Our customers build tipper bodies and can't find enough welders for the ribbed floors. We want to offer them a gantry welding robot: a six-axis arm that hangs from an overhead frame and arc-welds.

1. Volume and cost: 30 stations a year, at no more than €110,000 each for parts and labour.
2. Work: floors 2.3 m wide and 8.2 m long lie ribs upward on the customer's bed, with the rib tops 1.13 m above the shop floor. The torch must cover the full width and at least 3.5 m of the length in one setting. The shop then shifts the floor lengthwise, so both ends stay open.
3. Space: 6.2 m across the work, 4.7 m along it and 4.6 m high, not counting the work and the arm's swing.
4. Slab: at most 4 t without work and bed. The concrete is 250 mm thick and up to 5 mm out of level.
5. Tool: 6 kg at the wrist, including torch and sensing.
6. Welding: up to 450 A with 1.2 mm wire at 8 kg/h, for 25 arc-hours a week without a wire change.
7. Tacked seams lie up to 5 mm from their drawn place. The robot must find and follow them.
8. Wherever the whole arm is moved between welds: at least 0.35 m/s.
9. Supply: 380 V three-phase, 50 A, and shielding gas from the shop's main. The station works indoors among spatter and grinding dust.
10. Safety: emergency stops on both sides of the operator's end and wherever people climb. Any raised place where people stand must meet ISO 14122.
11. We are a steel fabricator and machine builder, and the arm must be our own make. Motors, reducers and welding equipment may be bought. Our mill's table is 1.5 m long, and we can't spend over €5,000 on tooling for any one piece.

# The design

**How much must move**

The length target sets the layout. With the torch upright on the floor plate, the wrist works about 635 mm below the shoulder. An arm of 615 mm, then 200 and 640.5 mm square to each other, spans 1,286 mm from shoulder to wrist. That leaves √(1,286² − 635²) + 160 = 1.28 m of level reach.

A gantry that covers all 8.2 m needs a stroke of 8.2 − 2 × 1.28 = 5.6 m. With its 1.11 m end carriages it overruns the 4.7 m space. Since the shop shifts the floor anyway, I take a short bay with 1.59 m of travel between buffers. The controller stays 75 mm clear of each, which leaves 1.44 m for work. It covers 1.44 + 2 × 1.28 = 4.0 m.

An arm fixed at mid-span would save an axis. At the floor's edge, though, 1.15 m of its reach is spent sideways and only 0.56 m is left lengthwise, so it covers 2.6 m. The arm therefore hangs from a carriage that traverses from −1,380 to 1,740 mm, past both edges of the floor.

**Four columns with open ends**

A single row of columns with a cantilevered beam leaves one side free. Its beam must reach 3.57 m to the far edge, where 231 kg of carriage, arm and tool bend it 1.8 mm. Held at both ends over 4,524 mm, the same 406 × 229 × 7.9 mm tube sags 2,270 × 4,524³ / (48 × 210,000 × 89.3 × 10⁶) = 0.23 mm. I choose two runways on four columns.

The work passes through lengthwise, so bracing can't cross the openings low down. The far end has an overhead tie and two diagonal straps, which meet the columns 1,430 mm up, above the work. The near end has no tie.

Frame, beam and platform are stock S235 hollow section, sawn and welded to laser-cut plates. This suits the shop, the mass limit and the price. Levelling screws and grout take up the slab's error, and bonded M20 anchors hold the feet.

**Straight tracks from a short mill**

The runways and the beam are longer than the mill's table. Flat bars are welded on, then ground in long strips to 15.4 mm under the size 30 rails and the racks. The runways' rails, the beam's front rail and all racks are pushed against pins in reamed holes. The beam's rear rail is set parallel with a gauge. The saddles are 1,110 mm long and fit the mill.

**Wire for a week, and where it rides**

A week takes 25 × 8 = 200 kg of wire. A 15 kg spool lasts under two hours, so a 250 kg drum it is. On the floor, its conduit would have to follow both overhead axes. I put drum, welder and controller on a platform behind the beam, where they travel with it.

The platform has its own joists between the end carriages, so its weight doesn't bend the arm's beam. The price is about 2.09 t of moving mass, by estimate, with some three quarters of it on the rear rail blocks. A tube welded between each saddle and its upright stiffens that corner.

**Driving the bridge square**

One drive at one end would yaw the bridge with 3,800 N × 2.45 m = 9.3 kN·m. Each side therefore gets a 1 kW servo, a 20:1 gearbox and a 60 mm pinion. One set gives 3.18 × 20 / 0.03 = 2,120 N before losses, rated 1,900 N. Two sets accelerate the bridge at 3,800 / 2,090 = 1.8 m/s². The traverse moves only 231 kg, so the same set is oversized there. One common drive serves the price.

At 0.4 m/s the bridge holds ½ × 2,090 × 0.4² = 167 J, and it meets two 90 J buffers. The 13 J to spare rest on an estimated mass and leave out the motors' rotors, so the buffers must be sized anew before release. Switches trip 70 mm earlier. The brakes should need 58 mm, which is to be tested.

**An arm of castings and bought joints**

At 30 a year, dies are out of reach, so the housings are sand cast. Base, turret and lower arm are ductile iron for stiffness. Elbow, forearm and wrist are A356 aluminium, because their weight loads the shoulder at full reach.

With the arm level and stretched, J2 holds about 430 N·m: some 44 kg·m of arm, wire feeder and 6 kg tool, times 9.81. Its 1.5 kW servo and 120:1 reducer are rated 480 N·m. J3 needs about 135 of 210 N·m. J5 needs about 17 of 22 N·m with the tool's centre of mass 0.27 m out, and J4, with the one-sided forearm's own weight, about 18 of 35 N·m. J6 needs about 2 of 11 N·m.

J1 carries no gravity torque. Its 440 N·m turns some 60 kg·m² at 7 rad/s². At their top speeds the six joints ask 4,550 to 6,000 rpm of motors that give their rated power at 3,000 rpm, so those speeds are for moves in air and are to be tested.

**Keeping cables out of the weld**

J1 and J4 have hollow reducers for the harness. The forearm is one-sided, so the torch cable arches beside it and enters the wrist through a 28 mm bush. The J5 and J6 motors sit in the forearm's root and drive by belts, which keeps their mass back.

Mains, return current and gas reach the bridge by a hanging loop. A drag chain of 150 mm bend radius serves the carriage, and no line in it is thicker than 18 mm. The welding lines then hang in a free bow to the lower arm.

A laser camera beside the torch finds the seam. Sensing through the arc would weigh nothing, but it can't find a seam before the arc burns. Torch, camera and mounts weigh about 3.7 kg.

**Building and servicing it**

Columns are levelled first, then runways, tie, rails and end carriages go on. The beam is lowered between the uprights with shims picked to the measured gap. The carriage and the platform follow, and the platform is then loaded. The arm is built on the bench, then lifted onto two pins and four M16 bolts.

Jack screws set the mesh of each rack pinion. Padded pins stop J1 to J3. They bend in a hard crash and are renewed. For service, the bridge parks at the ladder and the isolator is locked.

The landing lies 2,917 mm up. Nine rungs would be 324 mm apart, where 300 mm is the limit, so the ladder has ten, 292 mm apart. They are 508 mm long, where 400 mm is the least, because people step through between the stiles. These end 1,103 mm above the landing, which has a railing on each side. The bridge parks 75 mm short of its buffers, and the ladder is placed for that: its stiles line up with the railings' posts, and the full 508 mm is free between them. Set for the buffers themselves, it would leave 433 mm. Behind it, a self-closing gate opens only toward the deck. A short railing closes the gap between the cabinet and the deck's right end. The back railing's four posts are evenly spaced, 1,461 mm apart, since a bay of 1,720 mm would pass the 1,500 mm limit by 220 mm.

**Check against the brief**

The model doesn't yet have the changes called for below: it still has the operator's panel on the near left column and the near right stop station on its column's far face. It lacks the panel's stand, the stop station in the panel's place, the railing along the beam, and stops or safety-rated limits for J4 to J6.

- Cost: not costed, and to be priced before release. Stock sections, one common linear drive and sand castings serve it.
- Own shop: met for plates and castings, since none that is milled is longer than 1.11 m, and the arm's housings are our own. The racks are up to 3.39 m long, so their teeth must be cut in several settings or on a longer machine. The track seats, up to 3.76 m long, need a slideway grinder, which must be found. Tooling for the castings is not costed, and must be held against €5,000 a piece.
- Coverage: met, full width and 4.0 m of length.
- Space: met, at about 5.5 × 4.14 × 4.14 m, but for the operator's panel, which needs a new place. Where its stand fits within 6.2 × 4.7 m has to be worked out.
- Mass: 3.3 to 3.5 t by estimate, so met on paper and to be weighed.
- Slab error: met. A 25 mm levelling screw keeps 20 mm of thread when it lifts a foot 5 mm. The anchors reach 170 mm into the 250 mm slab; their hold must still be calculated.
- Tool load: not yet shown, since the joint torques above leave out the cables. J2 has about 50 N·m left for their weight, which must be worked out and tested.
- Welding current: to be tested. Welder and torch are rated 500 A, but the heating of the 18 mm welding cables must be measured.
- Wire: met, with 31 arc-hours per drum. The 8 kg/h asked are 15 m/min, and the feeder gives 20.
- Seam following: to be tested.
- Speed: met, 0.4 m/s on both overhead axes, at 2,550 of the motors' 3,000 rpm.
- Supply: too close to call. The welder's 38 A and the drives' estimated 9 A leave 3 of the 50 A for the 24 V supply and peaks, so the full draw has to be added up. Gas flow is to be measured.
- Dust and spatter: to be tested. Blocks and joints are sealed, but the racks are open and need cleaning.
- Emergency stops: on both near columns, at the ladder and on the cabinet. But the near right one faces away from the operator's end, and must move to the column's near face. Their function is to be tested.
- ISO 14122: missed. Top rails stand at least 1,106 mm above the levels beside them. But there is no rail along the beam. This must be closed before sale, by a railing behind the drag chain, clear of the carriage's mast and stay. Where its posts can stand among the lines on the deck has to be worked out. The added weight must be checked against the buffers: their 180 J allow 2,250 kg at 0.4 m/s, 160 kg more than now moves, rotors left out.
- Other trade-offs: J4 to J6 have no hard stops, so only the controller saves their cables. Stops or safety-rated limits must be added before release. The operator's panel lies within the arm's reach, and only the safety controller's zones protect it. Before release it must move to a stand outside the cell's guard and beyond that reach, and a stop station takes its place on the near left column. The frame's lowest natural frequency, estimated at 7 Hz, must be measured.

design.py (build123d, millimetres) builds the pieces and their assembly, and ends with product, the parts list, where each made piece names the folder of its shop programs. Part 1 of 6:

FILE: design.py
"""Gantry arc-welding robot: four columns, two runways, a travelling bridge with its platform, and a hanging six-axis arm."""
import math
from bisect import bisect
from collections import defaultdict, namedtuple
from contextlib import contextmanager
from functools import cache
from itertools import accumulate

from build123d import *


Tube = namedtuple("Tube", "w h wall")
Gear = namedtuple("Gear", "module teeth width bore key hub hub_l", defaults=(0, 0))
Servo = namedtuple("Servo", "flange plate body pilot spigot pcd screw shaft reach key stator brake encoder")
Reducer = namedtuple("Reducer", "flange plate pcd screw count body spigot top hub out hub_pcd hub_screw hub_count bore")
Cut = namedtuple("Cut", "kind side level points d depth above", defaults=(0,))

# Stock plate, metric screws and fits
SKIN, SHEET, PLATE_5, PLATE_6, PLATE_10, PLATE_13, PLATE_16, PLATE_19, PLATE_25 = 1.9, 3.04, 4.76, 6.35, 9.53, 12.7, 15.88, 19.05, 25.4
PITCH = {3: 0.5, 4: 0.7, 5: 0.8, 6: 1, 8: 1.25, 10: 1.5, 12: 1.75, 16: 2, 20: 2.5}
TAP_DRILL = {3: 2.5, 4: 3.3, 5: 4.2, 6: 5, 8: 6.8, 10: 8.5, 12: 10.2, 16: 14}
CLEARANCE = {3: 3.4, 4: 4.5, 5: 5.5, 6: 6.6, 8: 9, 10: 11, 12: 13.5, 16: 17.5, 20: 24}
HEAD = {3: 5.5, 4: 7, 5: 8.5, 6: 10, 8: 13, 10: 16, 12: 18, 16: 24, 20: 30}
SOCKET = {3: 2.5, 4: 3, 5: 4, 6: 5, 8: 6, 10: 8, 12: 10, 16: 14}
NUT_H, NUT_FLATS = {3: 2.4, 5: 4.7, 6: 5.2, 8: 6.8, 10: 8.4, 16: 14.8, 20: 18}, HEAD | {5: 8}
SET_SCREW_L, CLINCH_HOLE, STANDOFF_D, STANDOFF_L = {4: 5, 6: 6, 16: 25}, 5.4, 4.2, 16
RING_T, RING_GROOVE, RING_DEPTH, SEAL = 1.75, 1.85, 1.25, (45, 55, 6)  # spiral rings in DIN 471 grooves; DIN 3760 lip seal
PRESS, SLIP, BEARING_FIT, SMALL_BEARING_FIT, PLAY, LEAD_IN, DRAFT, STOCK = 0.03, 0.02, 0.01, 0.008, 0.05, 0.5, 1.5, 3
DOWEL, DATUM_PIN, TOOL_DOWEL = (10, 30), (10, 20), (4, 24)
DIAMOND_LAND, DIAMOND_FLANK = 2, 30  # the second pin of a pair takes up 0.1 each way in the distance of their holes
TOOL_DOWEL_LAND = 1  # so does the pin beside each spigot of the torch adapter
DIAMOND_COLLAR, COLLAR_RECESS = (13, 2), (14, 2.5)  # its collar is shut in between the two pieces
EDGE_BREAK = 0.5  # on open plates too large to tumble; tube ends, long bars, folded sheet and the castings' machined edges are deburred by hand before paint
SHIM = SKIN  # at each end of tie, beam and platform; picked thicker or thinner at erection to fill the gap that is measured

# Fixed frame; y = 0 at the near columns
SPAN, BAY = 4840, 2700
COLUMN, RUNWAY, TIE = Tube(228.6, 228.6, 7.94), Tube(228.6, 228.6, 9.53), Tube(152.4, 88.9, 4.76)
RUNWAY_Z, RUNWAY_L = 2516, 2920
RUNWAY_TOP = RUNWAY_Z + RUNWAY.h
INNER_X = (SPAN - RUNWAY.w) / 2
COLUMN_L = RUNWAY_Z - 2 * PLATE_13 - PLATE_25
FOOT, ANCHOR_PITCH, LEVELLING_PITCH, FOOT_GUSSET = 500, 400, (430, 280), (125, 200)
HEAD_PLATE, HEAD_PITCH = (390, 260), (320, 170)
TIE_Y, TIE_Z, TIE_PLATE, TIE_PITCH = 2665, 2690, (240, 104), (204, 60)
TIE_L = 2 * (INNER_X - PLATE_19 - SHIM - PLATE_10)
LUG_REACH, STRAP_X, STRAP_Z = 45, 1165, 1430
STRAP_RUN, STRAP_RISE = INNER_X - LUG_REACH - STRAP_X, TIE_Z - TIE.h / 2 - LUG_REACH - STRAP_Z
POST, RUNG, HANDRAIL_D = Tube(31.75, 31.75, 3), Tube(25.4, 25.4, 2), 25.4
LADDER_X, LADDER_Y, LADDER_W, LADDER_H, RUNG_Z, RUNG_PITCH, RUNGS = -2750, 2765, 540, 4020, 276, 292, 10  # in line with the landing where the controller parks the bridge, 75 short of the buffer; the top rung is level with it
LADDER_STAY_L = -LADDER_X - RUNG.w / 2 - (SPAN + COLUMN.w) / 2 - LUG_REACH + 20
BUTTON_BOX, BUTTON_BOX_Z, BUTTON_PITCH, BUTTON_BOX_PITCH = (360, 190, 450), 1190, 72, (160, 360)
BOX_LIP, BOX_BAR, DISPLAY_HOLE, BUTTON_D, GROMMET_HOLE, GLAND = 22, (190, 38.1, 12.7), (92, 45), 22, 32, 32
STRIP, STRIP_Z = (260, 24, 18), 60  # terminal strip in the button box
ISOLATOR, STOP_STATION, SWITCHES_Z = (130, 200, 110), (80, 80, 65), 1410  # on the columns' far sides

# Linear axes: size 30 profile rails, module 3 racks
RAIL_W, RAIL_H, RAIL_SEAT, RAIL_PITCH = 28, 26, 14, 80
BLOCK_L, BLOCK_W, BLOCK_H, BLOCK_PITCH, BLOCK_THREAD = 97, 60, 45, 40, 10  # ISO 12090-1 size 30, slim and high, with four M8 x 10
SEAT_W, SEAT_BAR, SEAT_T, SKIM, BED_CORNER = 101.6, 15.875, 15.4, 1, 10  # a seat's bar and what is left under rail and rack; depth of a block's bed
PINION = Gear(3, 20, 28, 22, 6)
PINION_R = PINION.module * PINION.teeth / 2
RACK, RACK_HOLE, RACK_SCREW_PITCH = 28.575, 11, 250
TOOTH_PITCH, RACK_LINE = math.pi * PINION.module, RACK - PINION.module
STOP, STOP_PITCH, BUFFER_D, BUFFER_L = (38.1, 100, 76.2), 76, 50, 40
SWITCH_LEAD, SWITCH_ASIDE, SWITCH_GAP = 70, 85, 2.5  # a switch trips this far before the buffer, and the brakes need 58; its two nuts set the gap
GEARBOX_W, GEARBOX_L, GEARBOX_FLANGE, GEARBOX_PILOT, GEARBOX_PCD, PINION_AT = 90, 120, 10, 80, 100, 34
MESH_SLIDE, JACK_AT, JACK_LUG = 3, 55, (30, 34)  # a jack screw slides each gearbox into mesh before it is screwed down

# Bridge
TRAVEL, TRAVEL_RAIL_L, TRAVEL_SEAT_L, TRAVEL_TEETH = (-1180, 410), 2720, 2880, 180  # stroke
SEAT_U, RAIL_U, PINION_U = -20, -45, 55  # outward from the runway's middle
BEAM, BEAM_Y, BEAM_Z, BEAM_L = Tube(406.4, 228.6, 7.94), 1430, 2755, 4524
BEAM_FLANGE, BEAM_BOLT_PITCH = (500, 244), (454, 85)
UPRIGHT_X, UPRIGHT_LOW, UPRIGHT_TOP = BEAM_L / 2 + PLATE_16 + SHIM, 2560, 3000
SADDLE_Y, SADDLE_L, SADDLE_EDGE = BEAM_Y - BEAM_FLANGE[0] / 2, 1110, PINION_U + JACK_AT
SADDLE_Z, SADDLE_MID, WHEELBASE = RUNWAY_TOP + SEAT_T + BLOCK_H - SKIM, SADDLE_Y + SADDLE_L / 2, 990
SADDLE_GUSSET, SADDLE_GUSSETS_Y = (170, 165), (BEAM_Y - 190, BEAM_Y + 190)
SADDLE_TUBE, SADDLE_TUBE_L = Tube(101.6, 76.2, 9.53), 565  # from the rear gusset to the screws of the rear block

# Platform: the deck is sunk between its joists and end flanges, which are its toe boards; the walkway lies behind the equipment
DECK_Y, DECK_W, JOIST, BEARER = 1775, 1600, Tube(76.2, 152.4, 4.76), Tube(76.2, 44.45, 3)
DECK_MID, DECK_Z, JOIST_TOP = DECK_Y + DECK_W / 2, BEAM_Z + BEARER.h + PLATE_5, BEAM_Z + JOIST.h
JOIST_PITCH, BEARERS, BEARER_PITCH, DECK_BOLT_PITCH = DECK_W - JOIST.w - 20, 7, 735, (520, 52)
LANDING, LANDING_Y, LANDING_POSTS = (390, 630), 2430, (280, 540)
TOE_BOARD, TOE_BOARD_PITCH = (LANDING[0] - 20, 100), LANDING[1] - 20  # ISO 14122-3, on the landing's two open sides
POST_FOOT, POST_OVER = (56, 90), 30  # every post runs on in one length past the lower rails to the top one
# Top rails to ISO 14122-3: 1100 or more above the deck, and in the left front bay above landing and beam too, with gaps under 500
LEFT_RAILS_Z, BACK_RAILS_Z = (3235, 3460, 3775, 4090), (3370, 3610, 3950)
END_RAILS_Z = (*LEFT_RAILS_Z[:2], BACK_RAILS_Z[-1])
BACK_POSTS_X, BACK_POSTS_Y, SIDE_BAY, RIGHT_BAY, FRONT_POST_Y, ENTRY_POST_Y = (-2228, -767, 694, 2155), DECK_MID + JOIST_PITCH / 2, 850, 240, 1275, 2735
DRUM_AT, WELDER_AT, CABINET_AT = (-415, 2370), (615, 2280), (1515, 2330)
WELDER, CABINET = (550, 300, 510), (600, 480, 880)
CHAIN_Y, CHAIN_W, CHAIN_H, CHAIN_R, CHAIN_PITCH = 1940, 120, 96, 150, 82
CHAIN_BEND_X, CHAIN_FIXED_X, CHAIN_TOP, CHAIN_SCREW_PITCH = -1650, -80, 3425, 50
TRAY_X, TRAY = -575, (1115, 140, 50)

# Carriage
CARRIAGE_X, TRAVERSE = -535, (-1380, 1740)  # the bend of the drag chain ends the stroke on the left
TRACK_X, TRAVERSE_RAIL_L, TRAVERSE_SEAT_L, TRAVERSE_TEETH = sum(TRAVERSE) / 2, 3600, 3760, 360
GAUGE, BLOCK_SPREAD, CARRIAGE_W, CARRIAGE_FRONT = 250, 360, 460, 240
MOUNT_Z = BEAM_Z - SEAT_T - BLOCK_H + SKIM - PLATE_19
DRIVE_X, DRIVE_Z = 80, 12  # traverse pinion from the arm's mounting face
DRIVE_Y = BEAM.w / 2 + SEAT_T + BLOCK_H
DRIVE_PLATE_H, DRIVE_SCREWS_X, DRIVE_DOWELS_X = 2 * JACK_AT, (-200, -130, -60, 10, 148), (-165, 195)
MAST, MAST_X, MAST_LOW = Tube(50.8, 50.8, 3), 195, -35
MAST_Y, MAST_TOP = DRIVE_Y + PLATE_19 + MAST.h / 2, CHAIN_TOP - MOUNT_Z
STAY_D, STAY_AT, STAY_KNEE, STAY_TOP, STAY_END, STAY_R = 15.875, (125, -225), 530, 680, 80, 40
SERVICE_BOX, SERVICE_AT, SERVICE_SCREWS_X = (245, 110, 350), (-270, -215), (-215, -185)
DOOR_BAR, GRIP_PITCH, GRIP_AT = (198, 25.4, 6.35), 230, (-85, 5)

# Arm: upright, x forward, z from the mounting face
SHOULDER_X, SHOULDER_Z, LOWER_ARM, ELBOW_OFFSET, FOREARM, FLANGE = 160, 438.4, 615, 200, 640.5, 99.5
POSE = dict(J1=41, J2=-31, J3=60, J4=0, J5=-119, J6=-60)
LIMITS = dict(J1=(-170, 170), J2=(-90, 155), J3=(-169, 86), J4=(-155, 155), J5=(-137, 134), J6=(-220, 220))

# Servos (130, 80, 60 and 40 mm flanges) and reducers
SERVO_130 = Servo(130, 12, 118, 110, 6, 145, 8, 22, 42, 6, 128, 40, 34)
SERVO_80 = Servo(80, 8, 78, 70, 3, 90, 6, 19, 35, 6, 86, 30, 22)
SERVO_80L = SERVO_80._replace(stator=106)
SERVO_60 = Servo(60, 7, 58, 50, 3, 70, 5, 14, 30, 5, 72, 26, 20)
SERVO_40 = Servo(40, 5, 40, 30, 2.5, 46, 3, 8, 25, 3, 60, 26, 18)
SERVO_40L = SERVO_40._replace(stator=72)
J1 = Reducer(222, 23, 202, 10, tuple(range(0, 360, 45)), 182, 7, 57, 160, 67, 125, 10, 8, 66)
J2 = Reducer(190, 22, 175, 8, 12, 160, 30, 30, 140, 36, 104, 12, 8, 24)
J3 = Reducer(145, 18, 133, 6, 12, 120, 26, 24, 100, 31, 70, 8, 8, 20)
J4 = Reducer(142, 12, 131, 5, 8, 120, 5, 36, 108, 44, 94, 5, (45, 90, 135, 225, 270, 315), 45.2)
J5 = Reducer(84, 8, 73, 4, 8, 62, 14, 14, 52, 18, 40, 4, 6, 22.2)
J1_PINION, J1_WHEEL = Gear(2, 21, 16, 22, 6, 36, 14), Gear(2, 75, 14, 52, 0)
J4_PINION, J4_WHEEL = Gear(1.5, 30, 14, 14, 5, 26, 10), Gear(1.5, 48, 12, 45, 6)
J6_PINION, J6_WHEEL = Gear(1, 18, 11, 8, 2), Gear(1, 70, 10, 40, 4)
J1_CENTRES, J4_CENTRES, J6_CENTRES = (a.module * (a.teeth + b.teeth) / 2 for a, b in ((J1_PINION, J1_WHEEL), (J4_PINION, J4_WHEEL), (J6_PINION, J6_WHEEL)))

# Base and turret
BASE_W, BASE_FLANGE, BASE_BOLT_PITCH, BASE_H, BASE_R = 355, 22, 272, 190, 168
BASE_DOWELS = [(165, 85), (-85, -165)]
TURRET_Z, TURRET_DECK, J1_MOTOR_ANGLE = 193, 243, 157.5
BASE_SEAT, BASE_UNDER = TURRET_Z - J1.out, 110
PORT_X, PORT_Z, PORT, PORT_PITCH = -208, 56, (104, 56), (126, 76)
CHEEK_Y, J2_MOTOR_Y = -8, 84
J1_CABLE_WAY, J4_CABLE_WAY, J1_GEAR_ROOM, J4_GEAR_ROOM, O_RING, PILOT_RING = 45, 40, 26.5, 28.5, 2, 1.5

# Hard stops, a degree past each end of J1, J2 and J3: padded pins, which bend in a crash and are then renewed
STOP_PIN_D, STOP_PIN_L, STOP_PIN_SEAT, STOP_PAD_D, STOP_PAD_L, STOP_BOSS_D = 20, 70, 28, 28, 40, 40
J1_STOP_R, J2_STOP_R, J2_STOP_ANGLES, J2_STOP_Y, J3_STOP_R, J3_STOP_ANGLE, J3_STOP_Y = 136, 135, (224, 252.5), -54, 106, 48.5, -89
MASTERING_D, MASTERING_DEPTH = 4, 6  # a reamed hole on each side of a joint; a gauge with two pins enters both at its zero

# Lower arm: for each hub its place, reducer, seat, screw seat, cover face and opening
Hub = namedtuple("Hub", "z reducer seat under cover opening")
ELBOW_CHEEK_Y, J3_MOTOR_Y, ARM_PARTING = -65, 25, -108
SHOULDER_HUB = Hub(0, J2, CHEEK_Y - J2.out, -60, -127, 128)
ELBOW_HUB = Hub(LOWER_ARM, J3, ELBOW_CHEEK_Y - J3.out, -110, -160, 92)
HUB_RIM, ARM_SLOT, ARM_SLOT_W = 14, [(ARM_PARTING, 330), (ARM_PARTING, 460)], 14
HOSE_CLAMP_Y, HOSE_CLAMP_AT = -150, (0, 330)

NECK_ANGLE, CASE_BACK, CASE_FRONT, J4_GEARS_X = 41, 150, 195, 168
J4_SEAL_X, J4_COLLAR_X = CASE_FRONT - J4_GEAR_ROOM, 157
FEEDER_BOSSES, FEEDER_X, FEEDER_Z, FEEDER_BRACKET_W = [(101, 28), (142, 80), (72, 113)], 111, -70, 110
FEEDER, FEEDER_Y, FEEDER_PITCH = (230, 130, 130), 85, (70, 60)
CAP_L, CAP_EARS = 122, [(62, 45), (62, -45), (-42, 0)]
ROOT_X, BEAM_INNER, BELT_FLOOR, COVER_Y, COVER_H = 235, 88, 100, 121, 17
J5_MOTOR_X, J6_MOTOR_X, MOTOR_PLATE, MOTOR_PLATE_PITCH = 372, 322.5, (44, 76), 66
BELT_BAY, BELT_BAY_D, COVER_RIM = [(312, -9), (FOREARM, 0), (312, 9)], 68, 11
COVER_SCREWS = [(272.5, 0), (680, 0), *[(x, s * z) for x, z in ((330, 48), (470, 44.2), (600, 40.6)) for s in (1, -1)]]
PULLEY_D, PULLEY_TEETH, PULLEY_W, J5_BELT_Y, J6_BELT_Y = 33.6, 36, 11, 105, 117  # HTD 3M
J5_DRIVER_D, J5_DRIVER_TEETH = 29.8, 32
EAR_INNER, EAR_OUTER, RING_BACK, RING_FRONT = 60, 72, 46, 76
BEARING_71808, BEARING_688 = (40, 52, 7, 45), (8, 16, 5, 10.6)  # bore, outside, width, inner ring
# J6 runs in two angular contact bearings, back to back; a lock nut clamps them against spacers that are picked to give 200 N of preload
FRONT_BEARING_X, BEARING_LIP, BEARING_LIP_D, SPACER_T, LOCK_NUT, LOCK_NUT_PITCH = 70, 2.5, 49, 3.5, (58, 50, 9), 1.5  # DIN 981 KM 8: outside, face, width
BEARING_CAP_D, BEARING_CAP_PILOT, BEARING_CAP_PCD, BEARING_CAP_FRONT = 94, 75, 85, 85
FLANGE_D, FLANGE_PCD, WRIST_BORE = 72, 56, 32
HYPOID_SCREWS, J6_SHAFT_Y, J6_SHAFT_D, J6_SHAFT_FLAT = [(54, 12), (54, -12)], 50, 8, 9

# Torch and seam camera, from the wrist flange
ADAPTER_D, ADAPTER_H, TORCH_PCD = 84, 65, 74
TORCH_Z = ADAPTER_H + PLATE_10
SENSOR_L, NECK_D, NECK_L, NECK_BEND, NECK_END, NOZZLE_L = 180, 17, 90, 36, 62, 60
CAMERA_POST, CAMERA_POST_T, CAMERA_POST_L, CAMERA_POST_X, CAMERA_POST_HEAD = 31.75, 19.05, 295, 117, (44.45, 125)
CAMERA, CAMERA_Z = (56, 50, 130), 195


# ---------------------------------------------------------------- patterns and features
SIDES = {sign + axis: Vector(*(float(sign + "1") * (a == axis) for a in "XYZ")) for sign in "+-" for axis in "XYZ"}
CENTRE = [(0, 0)]


def polar(radius, angle):
    return radius * math.cos(math.radians(angle)), radius * math.sin(math.radians(angle))


def shifted(points, *centres):
    return [(u + a, v + b) for a, b in centres for u, v in points]


def circle(pcd, count, at=(0, 0), turn=0):
    """A bolt circle: count holes that straddle the axes, or holes at the angles given."""
    angles = count if isinstance(count, tuple) else [360 * (k + 0.5) / count for k in range(count)]
    return shifted([polar(pcd / 2, a + turn) for a in angles], at)


def grid(du, dv, nu=2, nv=2, at=(0, 0)):
    return shifted([(du * (i - (nu - 1) / 2), dv * (k - (nv - 1) / 2)) for i in range(nu) for k in range(nv)], at)


def plane(side, level=0, point=(0, 0)):
    """The plane that looks toward side at level; point gives the other two coordinates in the order x, y, z."""
    origin = list(point)
    origin.insert("XYZ".index(side[1]), level)
    return Plane(tuple(origin), x_dir=(0, 1, 0) if side[1] == "X" else (1, 0, 0), z_dir=SIDES[side])


def outline(points, d):
    """The taut outline round circles of diameter d at points."""
    middle = [sum(c) / len(points) for c in zip(*points)]
    with BuildSketch() as sketch:
        if len(points) == 1:
            with Locations(*points):
                Circle(d / 2)
        elif len(points) == 2:
            SlotCenterPoint(tuple(middle), points[0], d)
        else:
            Polygon(*sorted(points, key=lambda p: math.atan2(p[1] - middle[1], p[0] - middle[0])), align=None)
            offset(amount=d / 2)
    return sketch.sketch


def holes(side, level, points, screw, depth):
    return Cut("hole", side, level, points, CLEARANCE[screw], depth)


def counterbored(side, level, points, screw, depth, sink):
    return [holes(side, level, points, screw, depth), Cut("sink", side, level, points, HEAD[screw] + 1, sink)]


def machine(cuts):
    """Takes machined features from the part being built. A face or pocket is the outline round its points; a bore, seat (a fitting
    bore with a lead-in), hole, sink (counterbore), ream or tap, the last two also blind, stands at each point. Each but a seat clears `above` over its level too."""
    for cut in cuts:
        on = plane(cut.side, cut.level)
        points = [tuple(on.to_local_coords(plane(cut.side, cut.level, p).origin))[:2] for p in cut.points]
        if cut.kind in ("face", "pocket"):
            extrude(on.offset(-cut.depth) * outline(points, cut.d), cut.depth + cut.above, dir=on.z_dir, mode=Mode.SUBTRACT)
            continue
        r = cut.d / 2
        profile = [(r, cut.above), (r, -cut.depth)]
        if cut.kind == "seat":
            profile = [(r + LEAD_IN, 0), (r, -LEAD_IN), (r, -cut.depth)]
        elif cut.kind == "blind tap":
            profile += [(TAP_DRILL[cut.d] / 2, -cut.depth), (TAP_DRILL[cut.d] / 2, -cut.depth - 2 * PITCH[cut.d])]
        drill_point = 0.3 * cut.d if cut.kind == "blind ream" else 0
        tool = turned([(0, profile[0][1]), *profile, (0, profile[-1][1] - drill_point)])
        add([on * Pos(*p) * tool for p in points], mode=Mode.SUBTRACT)


def turned(profile, cuts=()):
    """A profile (r, z) revolved about z."""
    with BuildPart() as part:
        with BuildSketch(Plane.XZ):
            Polygon(*profile, align=None)
        revolve(axis=Axis.Z)
        machine(cuts)
    return part.part


def ring(outer, inner, z0, z1):
    return turned([(inner / 2, z0), (outer / 2, z0), (outer / 2, z1), (inner / 2, z1)])


def plate(shape, thickness, cuts=(), corner=3, dressed=False):
    """A flat piece on z = 0: a centred rectangle (w, h) or a polygon; dressed: the edges of its outline are broken."""
    with BuildPart() as part:
        with BuildSketch() as sketch:
            Polygon(*shape, align=None) if isinstance(shape, list) else Rectangle(*shape)
            if corner:
                fillet(sketch.vertices(), corner)
        extrude(amount=thickness, dir=(0, 0, 1))
        if dressed:
            chamfer(part.edges().filter_by(Plane.XY), EDGE_BREAK)
        machine(cuts)
    return part.part


def box_tube(tube, length, cuts=()):
    """Hollow section along x, centred: w along y, h along z."""
    with BuildPart() as part:
        with BuildSketch(Plane.YZ):
            RectangleRounded(tube.w, tube.h, 2 * tube.wall)
            RectangleRounded(tube.w - 2 * tube.wall, tube.h - 2 * tube.wall, tube.wall, mode=Mode.SUBTRACT)
        extrude(amount=length / 2, both=True)
        machine(cuts)
    return part.part


def folded(corners, thickness, width, cuts=()):
    """Sheet folded square, anticlockwise through the outside corners (x, y), with an inside radius of one thickness; width along z."""
    ways = [(Vector(b) - Vector(a)).normalized() for a, b in zip(corners, corners[1:])]
    inward = [Vector(), *(Vector(-w.Y, w.X) * thickness for w in ways), Vector()]
    inside = [Vector(p) + a + b for p, a, b in zip(corners, inward, inward[1:])]
    with BuildPart() as part:
        with BuildSketch():
            with BuildLine():
                FilletPolyline(*corners, radius=2 * thickness)
                FilletPolyline(*inside, radius=thickness)
                Line(corners[0], inside[0])
                Line(corners[-1], inside[-1])
            make_face()
        extrude(amount=width / 2, both=True)
        machine(cuts)
    return part.part


def key_top(shaft, key):
    return shaft / 2 + 0.4 * key


def shaft_key(shaft, key, z0, z1, play=0):
    """A parallel key (DIN 6885) standing out toward +x, or with play its keyway."""
    return Solid.make_box(key_top(shaft, key) + play - shaft / 2 + key / 2, key, z1 - z0, Plane((shaft / 2 - key / 2, -key / 2, z0)))


def gear_blank(gear, bore):
    tip, back = gear.module * (gear.teeth / 2 + 1), -gear.hub_l
    hub = [(gear.hub / 2, back), (gear.hub / 2, 0)] if gear.hub else []
    return [*hub, (tip, 0), (tip, gear.width), (bore / 2 + LEAD_IN, gear.width), (bore / 2, gear.width - LEAD_IN), (bore / 2, back + LEAD_IN), (bore / 2 + LEAD_IN, back)]


def set_screw_hole(outside, bore, z, screw):
    """Through a hub's wall, opposite its keyway."""
    return Cut("tap", "-X", -outside / 2, [(0, z)], screw, (outside - bore) / 2 + 0.6)


def gear_cuts(gear):
    return [set_screw_hole(gear.hub, gear.bore, -gear.hub_l / 2, 6 if gear.bore > 15 else 4)] if gear.hub else []


def ring_groove(shaft, z):
    return ring(shaft + 2, shaft - 2 * RING_DEPTH, z, z + RING_GROOVE)


def backlash(gear):
    return 0.04 * gear.module


def spur_gear(gear):
    """Involute spur gear of 20 degrees on z = 0, with a tooth and the keyway toward +x."""
    pitch, pressure = gear.module * gear.teeth / 2, math.radians(20)
    base, root, tip = pitch * math.cos(pressure), pitch - 1.25 * gear.module, pitch + gear.module
    involute = lambda a: math.tan(a) - a
    half = lambda r: math.degrees((math.pi * gear.module / 2 - backlash(gear)) / (2 * pitch) + involute(pressure) - involute(math.acos(min(base / r, 1))))
    start = max(base, root)
    radii = [start + (tip - start) * f for f in (0, 0.12, 0.35, 0.65, 1)]
    with BuildPart() as part:
        with BuildSketch():
            with BuildLine():
                for k in range(gear.teeth):
                    at, step = 360 * k / gear.teeth, 360 / gear.teeth
                    for flank in (-1, 1):
                        Spline(*[polar(r, at + flank * half(r)) for r in radii])
                        if root < base:
                            Line(polar(root, at + flank * half(root)), polar(base, at + flank * half(base)))
                    ThreePointArc(polar(tip, at - half(tip)), polar(tip, at), polar(tip, at + half(tip)))
                    ThreePointArc(polar(root, at + half(root)), polar(root, at + step / 2), polar(root, at + step - half(root)))
            make_face()
        extrude(amount=gear.width, dir=(0, 0, 1))
        if gear.hub:
            add(ring(gear.hub, 0, -gear.hub_l, 0))
        add(turned([(0, gear.width), *gear_blank(gear, gear.bore)[-4:], (0, -gear.hub_l)]), mode=Mode.SUBTRACT)
        if gear.key:
            add(shaft_key(gear.bore, gear.key, -gear.hub_l, gear.width, 0.2), mode=Mode.SUBTRACT)
        machine(gear_cuts(gear))
    return part.part


# ---------------------------------------------------------------- flowing cast bodies
def section(x, y0, y1, z0, z1, n, mid, slope):
    """The outline across X at x: y0 to y1 wide at height mid, z0 to z1 high. n (above, below): 2 an ellipse, 6 nearly square. Both halves lean in from mid by slope."""
    y, half, edges = (y0 + y1) / 2, (y1 - y0) / 2, []
    for high, power in zip((z1 - mid, z0 - mid), n):
        lean = min(slope * abs(high), 0.6 * half)
        turns = [k * math.pi / 400 for k in range(401)]
        rise = [abs(math.sin(t)) ** (2 / power) if 0 < k < 400 else 0 for k, t in enumerate(turns)]
        fine = [complex(y + (half - lean * r) * math.copysign(abs(math.cos(t)) ** (2 / power), math.cos(t)), mid + high * r) for t, r in zip(turns, rise)]
        run = [0, *accumulate(abs(b - a) for a, b in zip(fine, fine[1:]))]
        spots = [(bisect(run, s := run[-1] * k / 12) - 1, s) for k in range(1, 12)]
        points = [fine[0], *(fine[i] + (fine[i + 1] - fine[i]) * ((s - run[i]) / (run[i + 1] - run[i])) for i, s in spots), fine[-1]]
        ways = [Vector(0, -lean, way * high).normalized() * (run[-1] / 12) for way in (1, -1)]
        edges.append(Edge.make_spline([Vector(x, p.real, p.imag) for p in points], ways, parameters=list(range(13)), scale=False))
    return Wire(edges)


def rounded(row, depth, how):
    """Rows that close an end over depth: a "dome", a barrel about "y" or "z", or "flat" with an edge of that radius."""
    x, y0, y1, z0, z1, n, mid = row
    y, out = (y0 + y1) / 2, []
    for f in (0.12, 0.2, 0.3, 0.4, 0.5, 0.6, 0.7, 0.8, 0.87, 0.93, 0.97, 0.99, 1):
        fy, fz = {"dome": (f, f), "y": (1, f), "z": (f, 1 - (1 - f) ** 4 * 1.3), "flat": (1, 1)}[how]
        edge = abs(depth) * (1 - f) * (how == "flat")
        out.append((x + depth * (1 - math.sqrt(1 - f * f)), y + (y0 - y) * fy + edge, y + (y1 - y) * fy - edge, mid + (z0 - mid) * fz + edge, mid + (z1 - mid) * fz - edge, n, mid))
    return out


def even(rows):
    """Rows at even steps, on curves that pass through the given ones and never overshoot them."""
    flat = [(*r[:5], *(r[5] if isinstance(r[5], tuple) else (r[5], r[5])), r[6]) for r in rows]
    steps = [math.hypot(b[0] - a[0], max(abs(v - u) for u, v in zip(a[1:5], b[1:5]))) for a, b in zip(flat, flat[1:])]
    rates = [[(v - u) / h for u, v in zip(a, b)] for a, b, h in zip(flat, flat[1:], steps)]
    slopes = [rates[0], *([2 * p * q / (p + q) if p * q > 0 else 0 for p, q in zip(a, b)] for a, b in zip(rates, rates[1:])), rates[-1]]
    out, count = [], min(max(round(sum(steps) / 15), 20), 40)
    for i in range(count):
        s, k = i * sum(steps) / (count - 1), 0
        while k < len(steps) - 1 and s > steps[k]:
            s, k = s - steps[k], k + 1
        t, h = s / steps[k], steps[k]
        r = [(1 + 2 * t) * (1 - t) ** 2 * a + t * (1 - t) ** 2 * h * p + t * t * (3 - 2 * t) * b + t * t * (t - 1) * h * q for a, b, p, q in zip(flat[k], flat[k + 1], slopes[k], slopes[k + 1])]
        out.append((*r[:5], (r[5], r[6]), r[7]))
    return out


def body(rows, mid=0, start=None, end=None, at=Plane.XY):
    """A smooth solid along X of `at` through rows (x, y0, y1, z0, z1, n), parted at z = mid (None: half way up each row). start, end: (depth, how) closes that end."""
    rows = [(*r, (r[3] + r[4]) / 2 if mid is None else mid) for r in rows]
    first = rounded(rows[0], start[0], start[1]) if start else rows[:1]
    last = rounded(rows[-1], -end[0], end[1])[::-1] if end else rows[-1:]
    rows = even(first + rows[1:-1] + last)
    near = [(rows[max(k - 1, 0)], rows[min(k + 1, len(rows) - 1)]) for k in range(len(rows))]
    steep = [min(math.hypot(1, max(abs(b[1] - a[1]), abs(b[2] - a[2])) / (b[0] - a[0])), 4) for a, b in near]
    return Solid.make_loft([at * section(*r, math.tan(math.radians(DRAFT)) * s) for r, s in zip(rows, steep)])


def boss(side, root, tip, point, d):
    """A round boss or core print from root to tip, d across at the tip, with 2 degrees of draft."""
    length = abs(tip - root)
    return Solid.make_cone(d / 2 + length * math.tan(math.radians(2)), d / 2, length, plane(side, root, point))


def ridge(side, level, pull, reach=400):
    """All that lies beyond a face which stands at level on the parting and falls away by the draft along the pull."""
    fall = reach * math.tan(math.radians(DRAFT))
    on = Plane(plane(side, level).origin, x_dir=SIDES[pull], z_dir=SIDES[pull].cross(SIDES[side]))
    with BuildPart() as part:
        with BuildSketch(on):
            Polygon((-reach, -fall), (0, 0), (reach, -fall), (reach, reach), (-reach, reach), align=None)
        extrude(amount=reach, both=True)
    return part.part


# ---------------------------------------------------------------- fixed frame
ANCHORS, HEAD_BOLTS, TIE_BOLTS = grid(ANCHOR_PITCH, ANCHOR_PITCH), grid(*HEAD_PITCH), grid(*TIE_PITCH)


def gusset(base, height, thickness, cuts=()):
    return plate([(0, 0), (base, 0), (base, 15), (15, height), (0, height)], thickness, cuts, corner=0)


def make_column():
    return box_tube(COLUMN, COLUMN_L)


FOOT_EARTH, POST_EARTH = [(-200, -90)], [(0, 33)]
LEVELLING_SCREWS = grid(*LEVELLING_PITCH)  # they lift a foot where the floor is low, and it is then grouted
FOOT_PLATE_CUTS = [holes("+Z", PLATE_25, ANCHORS, 20, PLATE_25), Cut("blind tap", "+Z", PLATE_25, FOOT_EARTH, 5, 9.5), Cut("tap", "+Z", PLATE_25, LEVELLING_SCREWS, 16, PLATE_25),
                   Cut("hole", "+Z", PLATE_25, CENTRE, 60, PLATE_25)]


def make_foot_plate():
    return plate((FOOT, FOOT), PLATE_25, FOOT_PLATE_CUTS, corner=15, dressed=True)


def make_foot_gusset():
    return gusset(*FOOT_GUSSET, PLATE_13)


HEAD_PLATE_CUTS = [holes("+Z", PLATE_13, HEAD_BOLTS, 16, PLATE_13)]


def make_head_plate():
    return plate(HEAD_PLATE, PLATE_13, HEAD_PLATE_CUTS, corner=8, dressed=True)


def make_runway():
    return box_tube(RUNWAY, RUNWAY_L)


RUNWAY_CAP_CUTS = [Cut("hole", "+Z", PLATE_5, [(0, 20 - RUNWAY.h / 2)], 6, PLATE_5)]  # vent


def make_runway_cap():
    return plate((RUNWAY.w - 8, RUNWAY.h - 8), PLATE_5, RUNWAY_CAP_CUTS, corner=15)


def make_cross_tie():
    return box_tube(TIE, TIE_L)


TIE_FLANGE_CUTS = [holes("+Z", PLATE_10, TIE_BOLTS + CENTRE, 12, PLATE_10)]
TIE_PAD_CUTS = [Cut("tap", "+Z", PLATE_19, TIE_BOLTS, 12, PLATE_19)]


def make_tie_flange():
    return plate(TIE_PLATE, PLATE_10, TIE_FLANGE_CUTS)


def make_tie_pad():
    return plate(TIE_PLATE, PLATE_19, TIE_PAD_CUTS)


def make_tie_shim():
    return plate(TIE_PLATE, SHIM, [holes("+Z", SHIM, TIE_BOLTS, 12, SHIM)])


LUG_CUTS = [holes("+Z", PLATE_10, [(LUG_REACH, 0)], 10, PLATE_10)]


def make_lug():
    return plate([(0, -70), (LUG_REACH + 25, -25), (LUG_REACH + 25, 25), (0, 70)], PLATE_10, LUG_CUTS, corner=0)


def make_ladder_stile():
    return box_tube(POST, LADDER_H)


LADDER_RUNG_CUTS = [Cut("hole", "-Z", -RUNG.h / 2, [(60, 0)], 4, RUNG.wall)]  # vent


def make_ladder_rung():
    return box_tube(RUNG, LADDER_W - POST.w, LADDER_RUNG_CUTS)


LADDER_STAY_CUTS = [holes("+Z", PLATE_13, [(LADDER_STAY_L / 2 - 20, 0)], 10, PLATE_13)]


def make_ladder_stay():
    return plate((LADDER_STAY_L, RUNG.h), PLATE_13, LADDER_STAY_CUTS, corner=0)


# ---------------------------------------------------------------- sheet-steel boxes
def box_corners(box):
    half, depth = box[0] / 2, box[1]
    return [(half - BOX_LIP, -depth), (half, -depth), (half, 0), (-half, 0), (-half, -depth), (BOX_LIP - half, -depth)]


def door_screws(box):
    return grid(box[0] - 28, box[2] / 2 - 16, 2, 3)


def box_end(box, cuts=(), dressed=False):
    return plate(box[:2], SKIN, cuts, corner=2 * SKIN, dressed=dressed)


BUTTONS = grid(BUTTON_PITCH, BUTTON_PITCH, 4, 4, (0, -55))
LAMP_AT, DISPLAY_AT, KEY_AT = grid(1.5 * BUTTON_PITCH, 0, 3, 1, (0, 135))
MODE_KEY_AT = (-138, 17)
DISPLAY_SCREWS = grid(DISPLAY_HOLE[0] + 14, 0, 2, 1)
STRIP_SCREWS = grid(STRIP[0] - 12, 0, 2, 1)
BUTTON_BOX_CUTS = [holes("+Y", 0, grid(*BUTTON_BOX_PITCH), 8, SKIN), holes("+Y", 0, shifted(STRIP_SCREWS, (0, STRIP_Z)), 3, SKIN),
                   Cut("hole", "-Y", -BUTTON_BOX[1], door_screws(BUTTON_BOX), CLINCH_HOLE, SKIN)]
BUTTON_PANEL_CUTS = [holes("+Z", SKIN, door_screws(BUTTON_BOX), 4, SKIN),
                     Cut("hole", "+Z", SKIN, [*BUTTONS, LAMP_AT, KEY_AT, MODE_KEY_AT], BUTTON_D + 0.3, SKIN),  # IEC 60947-5-1, 22 mm
                     Cut("pocket", "+Z", SKIN, grid(DISPLAY_HOLE[0] - 2, DISPLAY_HOLE[1] - 2, at=DISPLAY_AT), 2, SKIN),  # IEC 61554, 96 x 48
                     holes("+Z", SKIN, shifted(DISPLAY_SCREWS, DISPLAY_AT), 3, SKIN)]
BOX_BAR_CUTS = [Cut("tap", "+Z", BOX_BAR[2], grid(BUTTON_BOX_PITCH[0], 0, 2, 1), 8, BOX_BAR[2])]


def make_button_box():
    return folded(box_corners(BUTTON_BOX), SKIN, BUTTON_BOX[2], BUTTON_BOX_CUTS)


def make_button_box_end():
    return box_end(BUTTON_BOX, [Cut("hole", "+Z", SKIN, CENTRE, GLAND + 0.5, SKIN)], dressed=True)


def make_button_panel():
    return plate(BUTTON_BOX[::2], SKIN, BUTTON_PANEL_CUTS, dressed=True)


def make_box_bar():
    return plate(BOX_BAR[:2], BOX_BAR[2], BOX_BAR_CUTS, corner=0)


INTERFACE_BOARD, BATTERY_BOARD, BOARD_T = (90, 60), (52, 44), 1.6
TERMINALS, BATTERY_PLUG, CELL_Y = grid(22, 0, 3, 1, (0, -23)), (0, -17), 3.5
INTERFACE_AT, BATTERY_AT, SERVICE_GLANDS = (-25, -40), (-68, 40), grid(60, 0, 2, 1, (-45, -135))
VALVE_AT, VALVE_SCREWS, GRIP_SCREWS = (-25, 65), grid(130, 0, 2, 1), grid(0, GRIP_PITCH, 1, 2)
DOOR_CORNER = door_screws(SERVICE_BOX)[-1]
DOOR_BAR_SCREWS, DOOR_BAR_Z = grid(DOOR_CORNER[0] / 2, 2 * DOOR_CORNER[1], 3, 2), (SERVICE_BOX[2] - DOOR_BAR[1]) / 2
SERVICE_SCREWS = [(x - SERVICE_AT[0], PLATE_19 / 2 - SERVICE_AT[1] - SERVICE_BOX[2] / 2) for x in SERVICE_SCREWS_X]


def board_holes(board):
    return grid(board[0] - 9, board[1] - 9)


SERVICE_BOX_CUTS = [holes("+Y", 0, SERVICE_SCREWS, 8, SKIN), Cut("hole", "+Y", 0, SERVICE_GLANDS, GLAND + 0.5, SKIN),
                    Cut("hole", "+Y", 0, shifted(board_holes(INTERFACE_BOARD), INTERFACE_AT) + shifted(board_holes(BATTERY_BOARD), BATTERY_AT), STANDOFF_D, SKIN),
                    holes("-X", -SERVICE_BOX[0] / 2, shifted(GRIP_SCREWS, GRIP_AT), 5, SKIN), Cut("hole", "-Y", -SERVICE_BOX[1], door_screws(SERVICE_BOX), CLINCH_HOLE, SKIN)]
STIFFENER_X = sum(x for x, _ in SERVICE_SCREWS) / 2
SERVICE_DOOR_CUTS = [holes("+Z", SKIN, door_screws(SERVICE_BOX) + DOOR_BAR_SCREWS, 4, SKIN), holes("+Z", SKIN, shifted(VALVE_SCREWS, VALVE_AT), 5, SKIN),
                     Cut("hole", "+Z", SKIN, [VALVE_AT], 44, SKIN)]


def make_service_box():
    return folded(box_corners(SERVICE_BOX), SKIN, SERVICE_BOX[2], SERVICE_BOX_CUTS)


def make_service_box_end():
    return box_end(SERVICE_BOX)


def make_box_stiffener():
    """Spreads the hold of the two screws over the back of the service box"""
    return plate((70, SERVICE_BOX[2] - 20), PLATE_6, [holes("+Z", PLATE_6, shifted(SERVICE_SCREWS, (-STIFFENER_X, 0)), 8, PLATE_6)])


def make_service_door():
    return plate(SERVICE_BOX[::2], SKIN, SERVICE_DOOR_CUTS, dressed=True)


DOOR_BAR_CUTS = [Cut("tap", "+Z", DOOR_BAR[2], [(x, z - DOOR_BAR_Z) for x, z in DOOR_BAR_SCREWS if z > 0], 4, DOOR_BAR[2])]


def make_door_bar():
    """Takes the row of screws along the top or the bottom of the service door."""
    return plate(DOOR_BAR[:2], DOOR_BAR[2], DOOR_BAR_CUTS, corner=0)


def board(size, *more):
    return plate(size, BOARD_T, [Cut("hole", "+Z", BOARD_T, [*board_holes(size), *more], 3.2, BOARD_T)], corner=0)


def make_interface_board():
    return board(INTERFACE_BOARD)


def make_battery_board():
    return board(BATTERY_BOARD, *grid(17, 0, 2, 1, (0, CELL_Y)))


# ---------------------------------------------------------------- tracks
def rail_screws(length, across=0):
    return grid(RAIL_PITCH, 0, round(length / RAIL_PITCH), 1, (0, across))


def rack_screws(teeth, back=0):
    return grid(RACK_SCREW_PITCH, 0, math.ceil(teeth * TOOTH_PITCH / RACK_SCREW_PITCH), 1, (0, back + RACK_HOLE))


def stop_screws(stroke, car):
    """For the two stops between whose buffers a car of that length has its stroke."""
    return grid(stroke[1] - stroke[0] + car + 2 * (PLATE_6 + BUFFER_L) + STOP[0], STOP_PITCH)


def rail_pins(length, across=0):
    """The row of datum pins that a rail is pushed against."""
    pitch = 5 * RAIL_PITCH
    return grid(pitch, 0, round(length / pitch), 1, (0, across + (RAIL_W + DATUM_PIN[0]) / 2))


def rack_pins(teeth, back):
    return rack_screws(teeth, back - RACK_HOLE - DATUM_PIN[0] / 2)


def pin_holes(points):
    return Cut("ream", "+Z", SEAT_T, points, DATUM_PIN[0] - PRESS, SEAT_T)


def rail_bed(length, across=0):
    """Length and edges of the ground strip under a rail and its pins."""
    return length + 30, across - RAIL_W / 2 - 3, across + RAIL_W / 2 + DATUM_PIN[0] + 3


def rack_bed(teeth, back):
    return round(teeth * TOOTH_PITCH) + 30, back - DATUM_PIN[0] - 3, SEAT_W / 2 + 1


def track_seat(length, beds, cuts):
    with BuildPart() as part:
        add(plate((length, SEAT_W), SEAT_BAR, corner=0))
        for run, near, far in beds:
            with BuildSketch(Plane.XY.offset(SEAT_T)), Locations((0, (near + far) / 2)):
                Rectangle(run, far - near)
            extrude(amount=SEAT_BAR - SEAT_T, mode=Mode.SUBTRACT)
        machine(cuts)
    return part.part


def block_beds(side, level, blocks):
    """Milled faces, each with a shoulder along one side of its block."""
    return [Cut("pocket", side, level, grid(72, BLOCK_W + 6 - 2 * BED_CORNER, at=(x, y + 3)), 2 * BED_CORNER, SKIM) for x, y in blocks]


RACK_U, RACK_SEAT_BACK = PINION_U - PINION_R - RACK_LINE, 27
BLOCK_SCREWS = grid(BLOCK_PITCH, BLOCK_PITCH)
TRAVEL_STOPS, TRAVERSE_STOPS = stop_screws(TRAVEL, SADDLE_L), stop_screws(TRAVERSE, CARRIAGE_W)
# Once the bars are welded on and the beam is straightened, its beds are cut in one holding and its pin holes reamed in line.
# The beams are longer than the mill's table, so the beds are ground on the slideway grinder
TRAVEL_BEDS = [rail_bed(TRAVEL_RAIL_L, RAIL_U - SEAT_U), rack_bed(TRAVEL_TEETH, RACK_U - SEAT_U)]
TRAVERSE_BEDS, RACK_BEDS = [rail_bed(TRAVERSE_RAIL_L)], [rack_bed(TRAVERSE_TEETH, RACK_SEAT_BACK)]
TRAVEL_PINS = rail_pins(TRAVEL_RAIL_L, RAIL_U - SEAT_U) + rack_pins(TRAVEL_TEETH, RACK_U - SEAT_U)
TRAVERSE_PINS, RACK_PINS = rail_pins(TRAVERSE_RAIL_L), rack_pins(TRAVERSE_TEETH, RACK_SEAT_BACK)
TRAVEL_SEAT_CUTS = [Cut("tap", "+Z", SEAT_T, rail_screws(TRAVEL_RAIL_L, RAIL_U - SEAT_U) + rack_screws(TRAVEL_TEETH, RACK_U - SEAT_U), 8, SEAT_T),
                    Cut("tap", "+Z", SEAT_BAR, TRAVEL_STOPS, 10, SEAT_BAR), pin_holes(TRAVEL_PINS)]
TRAVERSE_SEAT_CUTS = [Cut("tap", "+Z", SEAT_T, rail_screws(TRAVERSE_RAIL_L), 8, SEAT_T), Cut("tap", "+Z", SEAT_BAR, TRAVERSE_STOPS, 10, SEAT_BAR), pin_holes(TRAVERSE_PINS)]
RACK_SEAT_CUTS = [Cut("tap", "+Z", SEAT_T, rack_screws(TRAVERSE_TEETH, RACK_SEAT_BACK), 8, SEAT_T), pin_holes(RACK_PINS)]


def make_travel_seat():
    return track_seat(TRAVEL_SEAT_L, TRAVEL_BEDS, TRAVEL_SEAT_CUTS)


def make_traverse_seat():
    return track_seat(TRAVERSE_SEAT_L, TRAVERSE_BEDS, TRAVERSE_SEAT_CUTS)


def make_rack_seat():
    return track_seat(TRAVERSE_RAIL_L, RACK_BEDS, RACK_SEAT_CUTS)


def rack_cuts(teeth):
    return [holes("+Z", RACK, rack_screws(teeth), 8, RACK)]


def rack(teeth):
    """A rack along x, teeth toward +y; its middle and both ends lie in a gap."""
    slope, m, end = math.tan(math.radians(20)), PINION.module, teeth * TOOTH_PITCH / 2
    mouth, floor = (TOOTH_PITCH / 4 + backlash(PINION) / 2 + height * slope for height in (m, -1.25 * m))
    root = RACK - 2.25 * m
    tooth = [(-floor, root), (-mouth, RACK), (mouth - TOOTH_PITCH, RACK), (floor - TOOTH_PITCH, root)]
    return plate([(-end, root), (-end, 0), (end, 0), (end, root), *shifted(tooth, *[(end - k * TOOTH_PITCH, 0) for k in range(teeth)])], RACK, rack_cuts(teeth), corner=0)


def make_travel_rack():
    return rack(TRAVEL_TEETH)


def make_traverse_rack():
    return rack(TRAVERSE_TEETH)


def make_rack_pinion():
    return spur_gear(PINION)


def make_pinion_washer():
    return ring(PINION.bore + 10, CLEARANCE[8], 0, SHEET)


CAR_FACE = SEAT_T + BLOCK_H - SKIM + PLATE_19 - SEAT_BAR  # of a saddle or the carriage plate, from the foot of a stop
STOP_BOLTS, BUFFER_AT, SWITCH_AT = grid(0, STOP_PITCH, 1, 2), (0, CAR_FACE - PLATE_19 / 2), (-STOP[0] / 2 - BUFFER_L - PLATE_6 - SWITCH_LEAD, SWITCH_ASIDE)
END_STOP_CUTS = [holes("+Z", STOP[2], STOP_BOLTS, 10, STOP[2]), Cut("blind tap", "-X", -STOP[0] / 2, [BUFFER_AT], 10, 28)]

SWITCH_BRACKET_CUTS = [holes("+Z", SHEET, STOP_BOLTS, 10, SHEET), Cut("hole", "+Z", SHEET, [SWITCH_AT], 12.5, SHEET)]


def make_end_stop():
    return plate(STOP[:2], STOP[2], END_STOP_CUTS, corner=0)


def make_switch_bracket():
    """It holds the switch to one side, clear of the saddle's gusset and of the arm's base."""
    x, y, tip, near, far = STOP[0] / 2, STOP[1] / 2, SWITCH_AT[0] - 14, SWITCH_ASIDE - 14, SWITCH_ASIDE + 14
    return plate([(-x, -y), (x, -y), (x, y), (-40, far), (tip, far), (tip, near), (-70, near), (-x, 20)], SHEET, SWITCH_BRACKET_CUTS)


def make_striker():
    """Meets the whole face of a buffer."""
    return ring(BUFFER_D, 0, 0, PLATE_6)


JACK_SCREW, JACK_LUG_Z = [(0, -GEARBOX_FLANGE / 2)], PLATE_19 - JACK_LUG[1] / 2
JACK_LUG_CUTS = [Cut("tap", "+Z", PLATE_10, shifted(JACK_SCREW, (0, -JACK_LUG_Z)), 6, PLATE_10)]


def make_jack_lug():
    return plate(JACK_LUG, PLATE_10, JACK_LUG_CUTS)


# ---------------------------------------------------------------- bridge
def gearbox_seat(side, level, at):
    """A slot that guides the gearbox's pilot toward the rack."""
    return [Cut("pocket", side, level, grid(0, MESH_SLIDE, 1, 2, at), GEARBOX_PILOT, PLATE_19), Cut("tap", side, level, circle(GEARBOX_PCD, 4, at), 6, PLATE_19)]


SADDLE_U = UPRIGHT_X + PLATE_16 - SPAN / 2
SADDLE_BLOCKS = grid(WHEELBASE, 0, 2, 1, (0, RAIL_U))
SADDLE_CUTS = [*block_beds("-Z", 0, SADDLE_BLOCKS), holes("-Z", 0, shifted(BLOCK_SCREWS, *SADDLE_BLOCKS), 8, PLATE_19), *gearbox_seat("-Z", 0, (0, PINION_U))]
BEAM_BOLTS, DECK_BOLTS = grid(*BEAM_BOLT_PITCH, 2, 3), grid(*DECK_BOLT_PITCH, 3, 2, (0, DECK_BOLT_PITCH[1] / 2))
UPRIGHT_CUTS = [Cut("tap", "+Z", PLATE_16, shifted(BEAM_BOLTS, (0, BEAM.h / 2)), 12, PLATE_16),
                Cut("tap", "+Z", PLATE_16, shifted(DECK_BOLTS, (DECK_MID - BEAM_Y, JOIST.h / 2)), 12, PLATE_16)]


def make_saddle():
    end = SADDLE_L / 2
    return plate([(-end, SADDLE_U), (end, SADDLE_U), (end, SADDLE_EDGE), (-end, SADDLE_EDGE)], PLATE_19, SADDLE_CUTS, dressed=True)


def make_upright():
    """The side of an end carriage, from the middle of the beam's underside."""
    half, back, low, top = BEAM_FLANGE[0] / 2, DECK_Y + DECK_W - BEAM_Y, UPRIGHT_LOW - BEAM_Z, UPRIGHT_TOP - BEAM_Z
    return plate([(-half, low), (half, low), (half + 150, 0), (back, 0), (back, JOIST.h), (half + 60, JOIST.h), (half, top), (-half, top)], PLATE_16, UPRIGHT_CUTS, corner=8, dressed=True)


def make_saddle_gusset():
    return gusset(*SADDLE_GUSSET, PLATE_13)


def make_saddle_tube():
    """Closes the end carriage's section, so that the platform's weight doesn't twist the rear block on its rail"""
    return box_tube(SADDLE_TUBE, SADDLE_TUBE_L)


def make_beam():
    return box_tube(BEAM, BEAM_L)


BEAM_FLANGE_CUTS = [holes("+Z", PLATE_16, BEAM_BOLTS + CENTRE, 12, PLATE_16)]


def make_beam_flange():
    return plate(BEAM_FLANGE, PLATE_16, BEAM_FLANGE_CUTS, corner=8, dressed=True)


def make_beam_shim():
    return plate(BEAM_FLANGE, SHIM, [holes("+Z", SHIM, BEAM_BOLTS, 12, SHIM)], corner=8)


def make_joist():
    return box_tube(JOIST, BEAM_L)


BEARER_CUTS = [Cut("hole", "-Z", -BEARER.h / 2, CENTRE, 6, BEARER.wall)]  # vent


def make_bearer():
    return box_tube(BEARER, JOIST_PITCH - JOIST.w, BEARER_CUTS)


DECK_FLANGE_CUTS = [holes("+Z", PLATE_16, DECK_BOLTS + grid(JOIST_PITCH, 0, 2, 1), 12, PLATE_16)]


def make_deck_flange():
    return plate((DECK_W, JOIST.h), PLATE_16, DECK_FLANGE_CUTS, dressed=True)


def make_deck_shim():
    return plate((DECK_W, JOIST.h), SHIM, [holes("+Z", SHIM, DECK_BOLTS, 12, SHIM)])


def make_landing():
    """The step over the left runway; it stands before the ladder when the bridge is parked at the far end"""
    return plate(LANDING, PLATE_10, corner=10, dressed=True)


def make_toe_board():
    return plate(TOE_BOARD, PLATE_5, dressed=True)


def foot_screws(case):
    return grid(case[0] + 36, case[1] - 60)


CHAIN_SCREWS = grid(0, CHAIN_SCREW_PITCH, 1, 2)
EQUIPMENT_BOLTS = shifted(foot_screws(WELDER), WELDER_AT) + shifted(foot_screws(CABINET), CABINET_AT)
LEFT_DECK_CUTS = [holes("+Z", PLATE_5, shifted(CHAIN_SCREWS, (CHAIN_FIXED_X + BEAM_L / 4, CHAIN_Y - DECK_MID)), 8, PLATE_5)]
RIGHT_DECK_CUTS = [holes("+Z", PLATE_5, shifted(EQUIPMENT_BOLTS, (-BEAM_L / 4, -DECK_MID)), 8, PLATE_5)]


def make_left_deck():
    return plate((BEAM_L / 2, JOIST_PITCH - JOIST.w), PLATE_5, LEFT_DECK_CUTS)


def make_right_deck():
    return plate((BEAM_L / 2, JOIST_PITCH - JOIST.w), PLATE_5, RIGHT_DECK_CUTS)


TRAY_CORNERS = [(-TRAY[1] / 2, TRAY[2]), (-TRAY[1] / 2, 0), (TRAY[1] / 2, 0), (TRAY[1] / 2, TRAY[2])]
CHAIN_TRAY_CUTS = [holes("-Y", 0, [(y, CHAIN_FIXED_X - TRAY_X) for _, y in CHAIN_SCREWS], 8, SKIN)]


def make_chain_tray():
    return folded(TRAY_CORNERS, SKIN, TRAY[0], CHAIN_TRAY_CUTS)


# For each kind of post: what its foot stands on, and its rails
POSTS = {"Post": (JOIST_TOP, BACK_RAILS_Z), "Right post": (DECK_Z, BACK_RAILS_Z), "Entry post": (DECK_Z, LEFT_RAILS_Z), "Beam post": (BEAM_Z + BEAM.h, LEFT_RAILS_Z),
         "Landing post": (JOIST_TOP + PLATE_10, LEFT_RAILS_Z)}


def post_length(kind):
    floor, rails = POSTS[kind]
    return rails[-1] + POST_OVER - floor - PLATE_13


def guard_post(kind):
    return box_tube(POST, post_length(kind))


POST_FOOT_CUTS = [Cut("tap", "+Z", PLATE_13, POST_EARTH, 5, PLATE_13)]  # the foot at the deck's right end takes the bridge's earth stud


def make_post_foot():
    return plate(POST_FOOT, PLATE_13, POST_FOOT_CUTS)


def make_drum_lug():
    """Four of them keep the wire drum from sliding when the bridge brakes"""
    return gusset(100, 120, PLATE_6)


HANDRAIL_WALL = 2.5
HANDRAIL_CUTS = [Cut("hole", "-Z", -HANDRAIL_D / 2, CENTRE, 4, 2 * HANDRAIL_WALL)]  # vent


def handrail(bay):
    with BuildPart() as part:
        with BuildSketch(Plane.YZ):
            Circle(HANDRAIL_D / 2)
            Circle(HANDRAIL_D / 2 - HANDRAIL_WALL, mode=Mode.SUBTRACT)
        extrude(amount=(bay - POST.w) / 2, both=True)
        machine(HANDRAIL_CUTS)
    return part.part


def make_side_handrail():
    return handrail(SIDE_BAY)


def make_end_handrail():
    return handrail(BACK_POSTS_Y - ENTRY_POST_Y)


def make_back_handrail():
    return handrail(BACK_POSTS_X[1] - BACK_POSTS_X[0])


def make_right_handrail():
    return handrail(RIGHT_BAY)


def make_landing_handrail():
    return handrail(LANDING_POSTS[0])


# ---------------------------------------------------------------- carriage, from the middle of the arm's mounting face
BASE_BOLTS, CARRIAGE_BLOCKS, CARRIAGE_SINK = grid(BASE_BOLT_PITCH, BASE_BOLT_PITCH), grid(BLOCK_SPREAD, GAUGE), 10
CARRIAGE_EYES = grid(200, 120)  # threads that hold the plate on the mill, and then take lifting eyes
CARRIAGE_PLATE_CUTS = [
    Cut("tap", "-Z", 0, CARRIAGE_EYES, 8, PLATE_19),
    *counterbored("-Z", 0, shifted(BLOCK_SCREWS, *CARRIAGE_BLOCKS) + [STAY_AT], 8, PLATE_19, CARRIAGE_SINK),
    Cut("tap", "-Z", 0, BASE_BOLTS, 16, PLATE_19),
    Cut("ream", "-Z", 0, [(x, -y) for x, y in BASE_DOWELS], DOWEL[0] - PRESS, PLATE_19),
    *block_beds("+Z", PLATE_19, CARRIAGE_BLOCKS),
    Cut("pocket", "+Z", PLATE_19, grid(CARRIAGE_W + 30, 0, 2, 1, (0, DRIVE_Y + 12)), 24, PLATE_19 + 0.5),  # the edge that takes the drive plate, square to the beds
    Cut("blind tap", "+Y", DRIVE_Y, [(x, PLATE_19 / 2) for x in DRIVE_SCREWS_X], 8, 18),
    Cut("blind ream", "+Y", DRIVE_Y, [(x, PLATE_19 / 2) for x in DRIVE_DOWELS_X], DOWEL[0] - PRESS, 18),
    Cut("blind tap", "-Y", -CARRIAGE_FRONT, [(x, PLATE_19 / 2) for x in SERVICE_SCREWS_X], 8, 14)]


def carriage_plate(cuts=()):
    half, notch, floor, back = CARRIAGE_W / 2, PINION_R + 10, DRIVE_Y - 58, DRIVE_Y + STOCK
    corners = [(-half, -CARRIAGE_FRONT), (half, -CARRIAGE_FRONT), (half, back), (DRIVE_X + notch, back), (DRIVE_X + notch, floor),
               (DRIVE_X - notch, floor), (DRIVE_X - notch, back), (-half, back)]
    return plate(corners, PLATE_19, cuts, corner=5, dressed=True)


def make_carriage_plate():
    return carriage_plate(CARRIAGE_PLATE_CUTS)


DRIVE_SCREWS, DRIVE_DOWELS = ([(x, DRIVE_Z - PLATE_19 / 2) for x in row] for row in (DRIVE_SCREWS_X, DRIVE_DOWELS_X))
DRIVE_PLATE_CUTS = [holes("-Z", 0, DRIVE_SCREWS, 8, PLATE_19), *gearbox_seat("-Z", 0, (DRIVE_X, 0)),
                    Cut("ream", "-Z", 0, DRIVE_DOWELS, DOWEL[0], PLATE_19), Cut("sink", "-Z", 0, DRIVE_DOWELS[1:], *COLLAR_RECESS)]
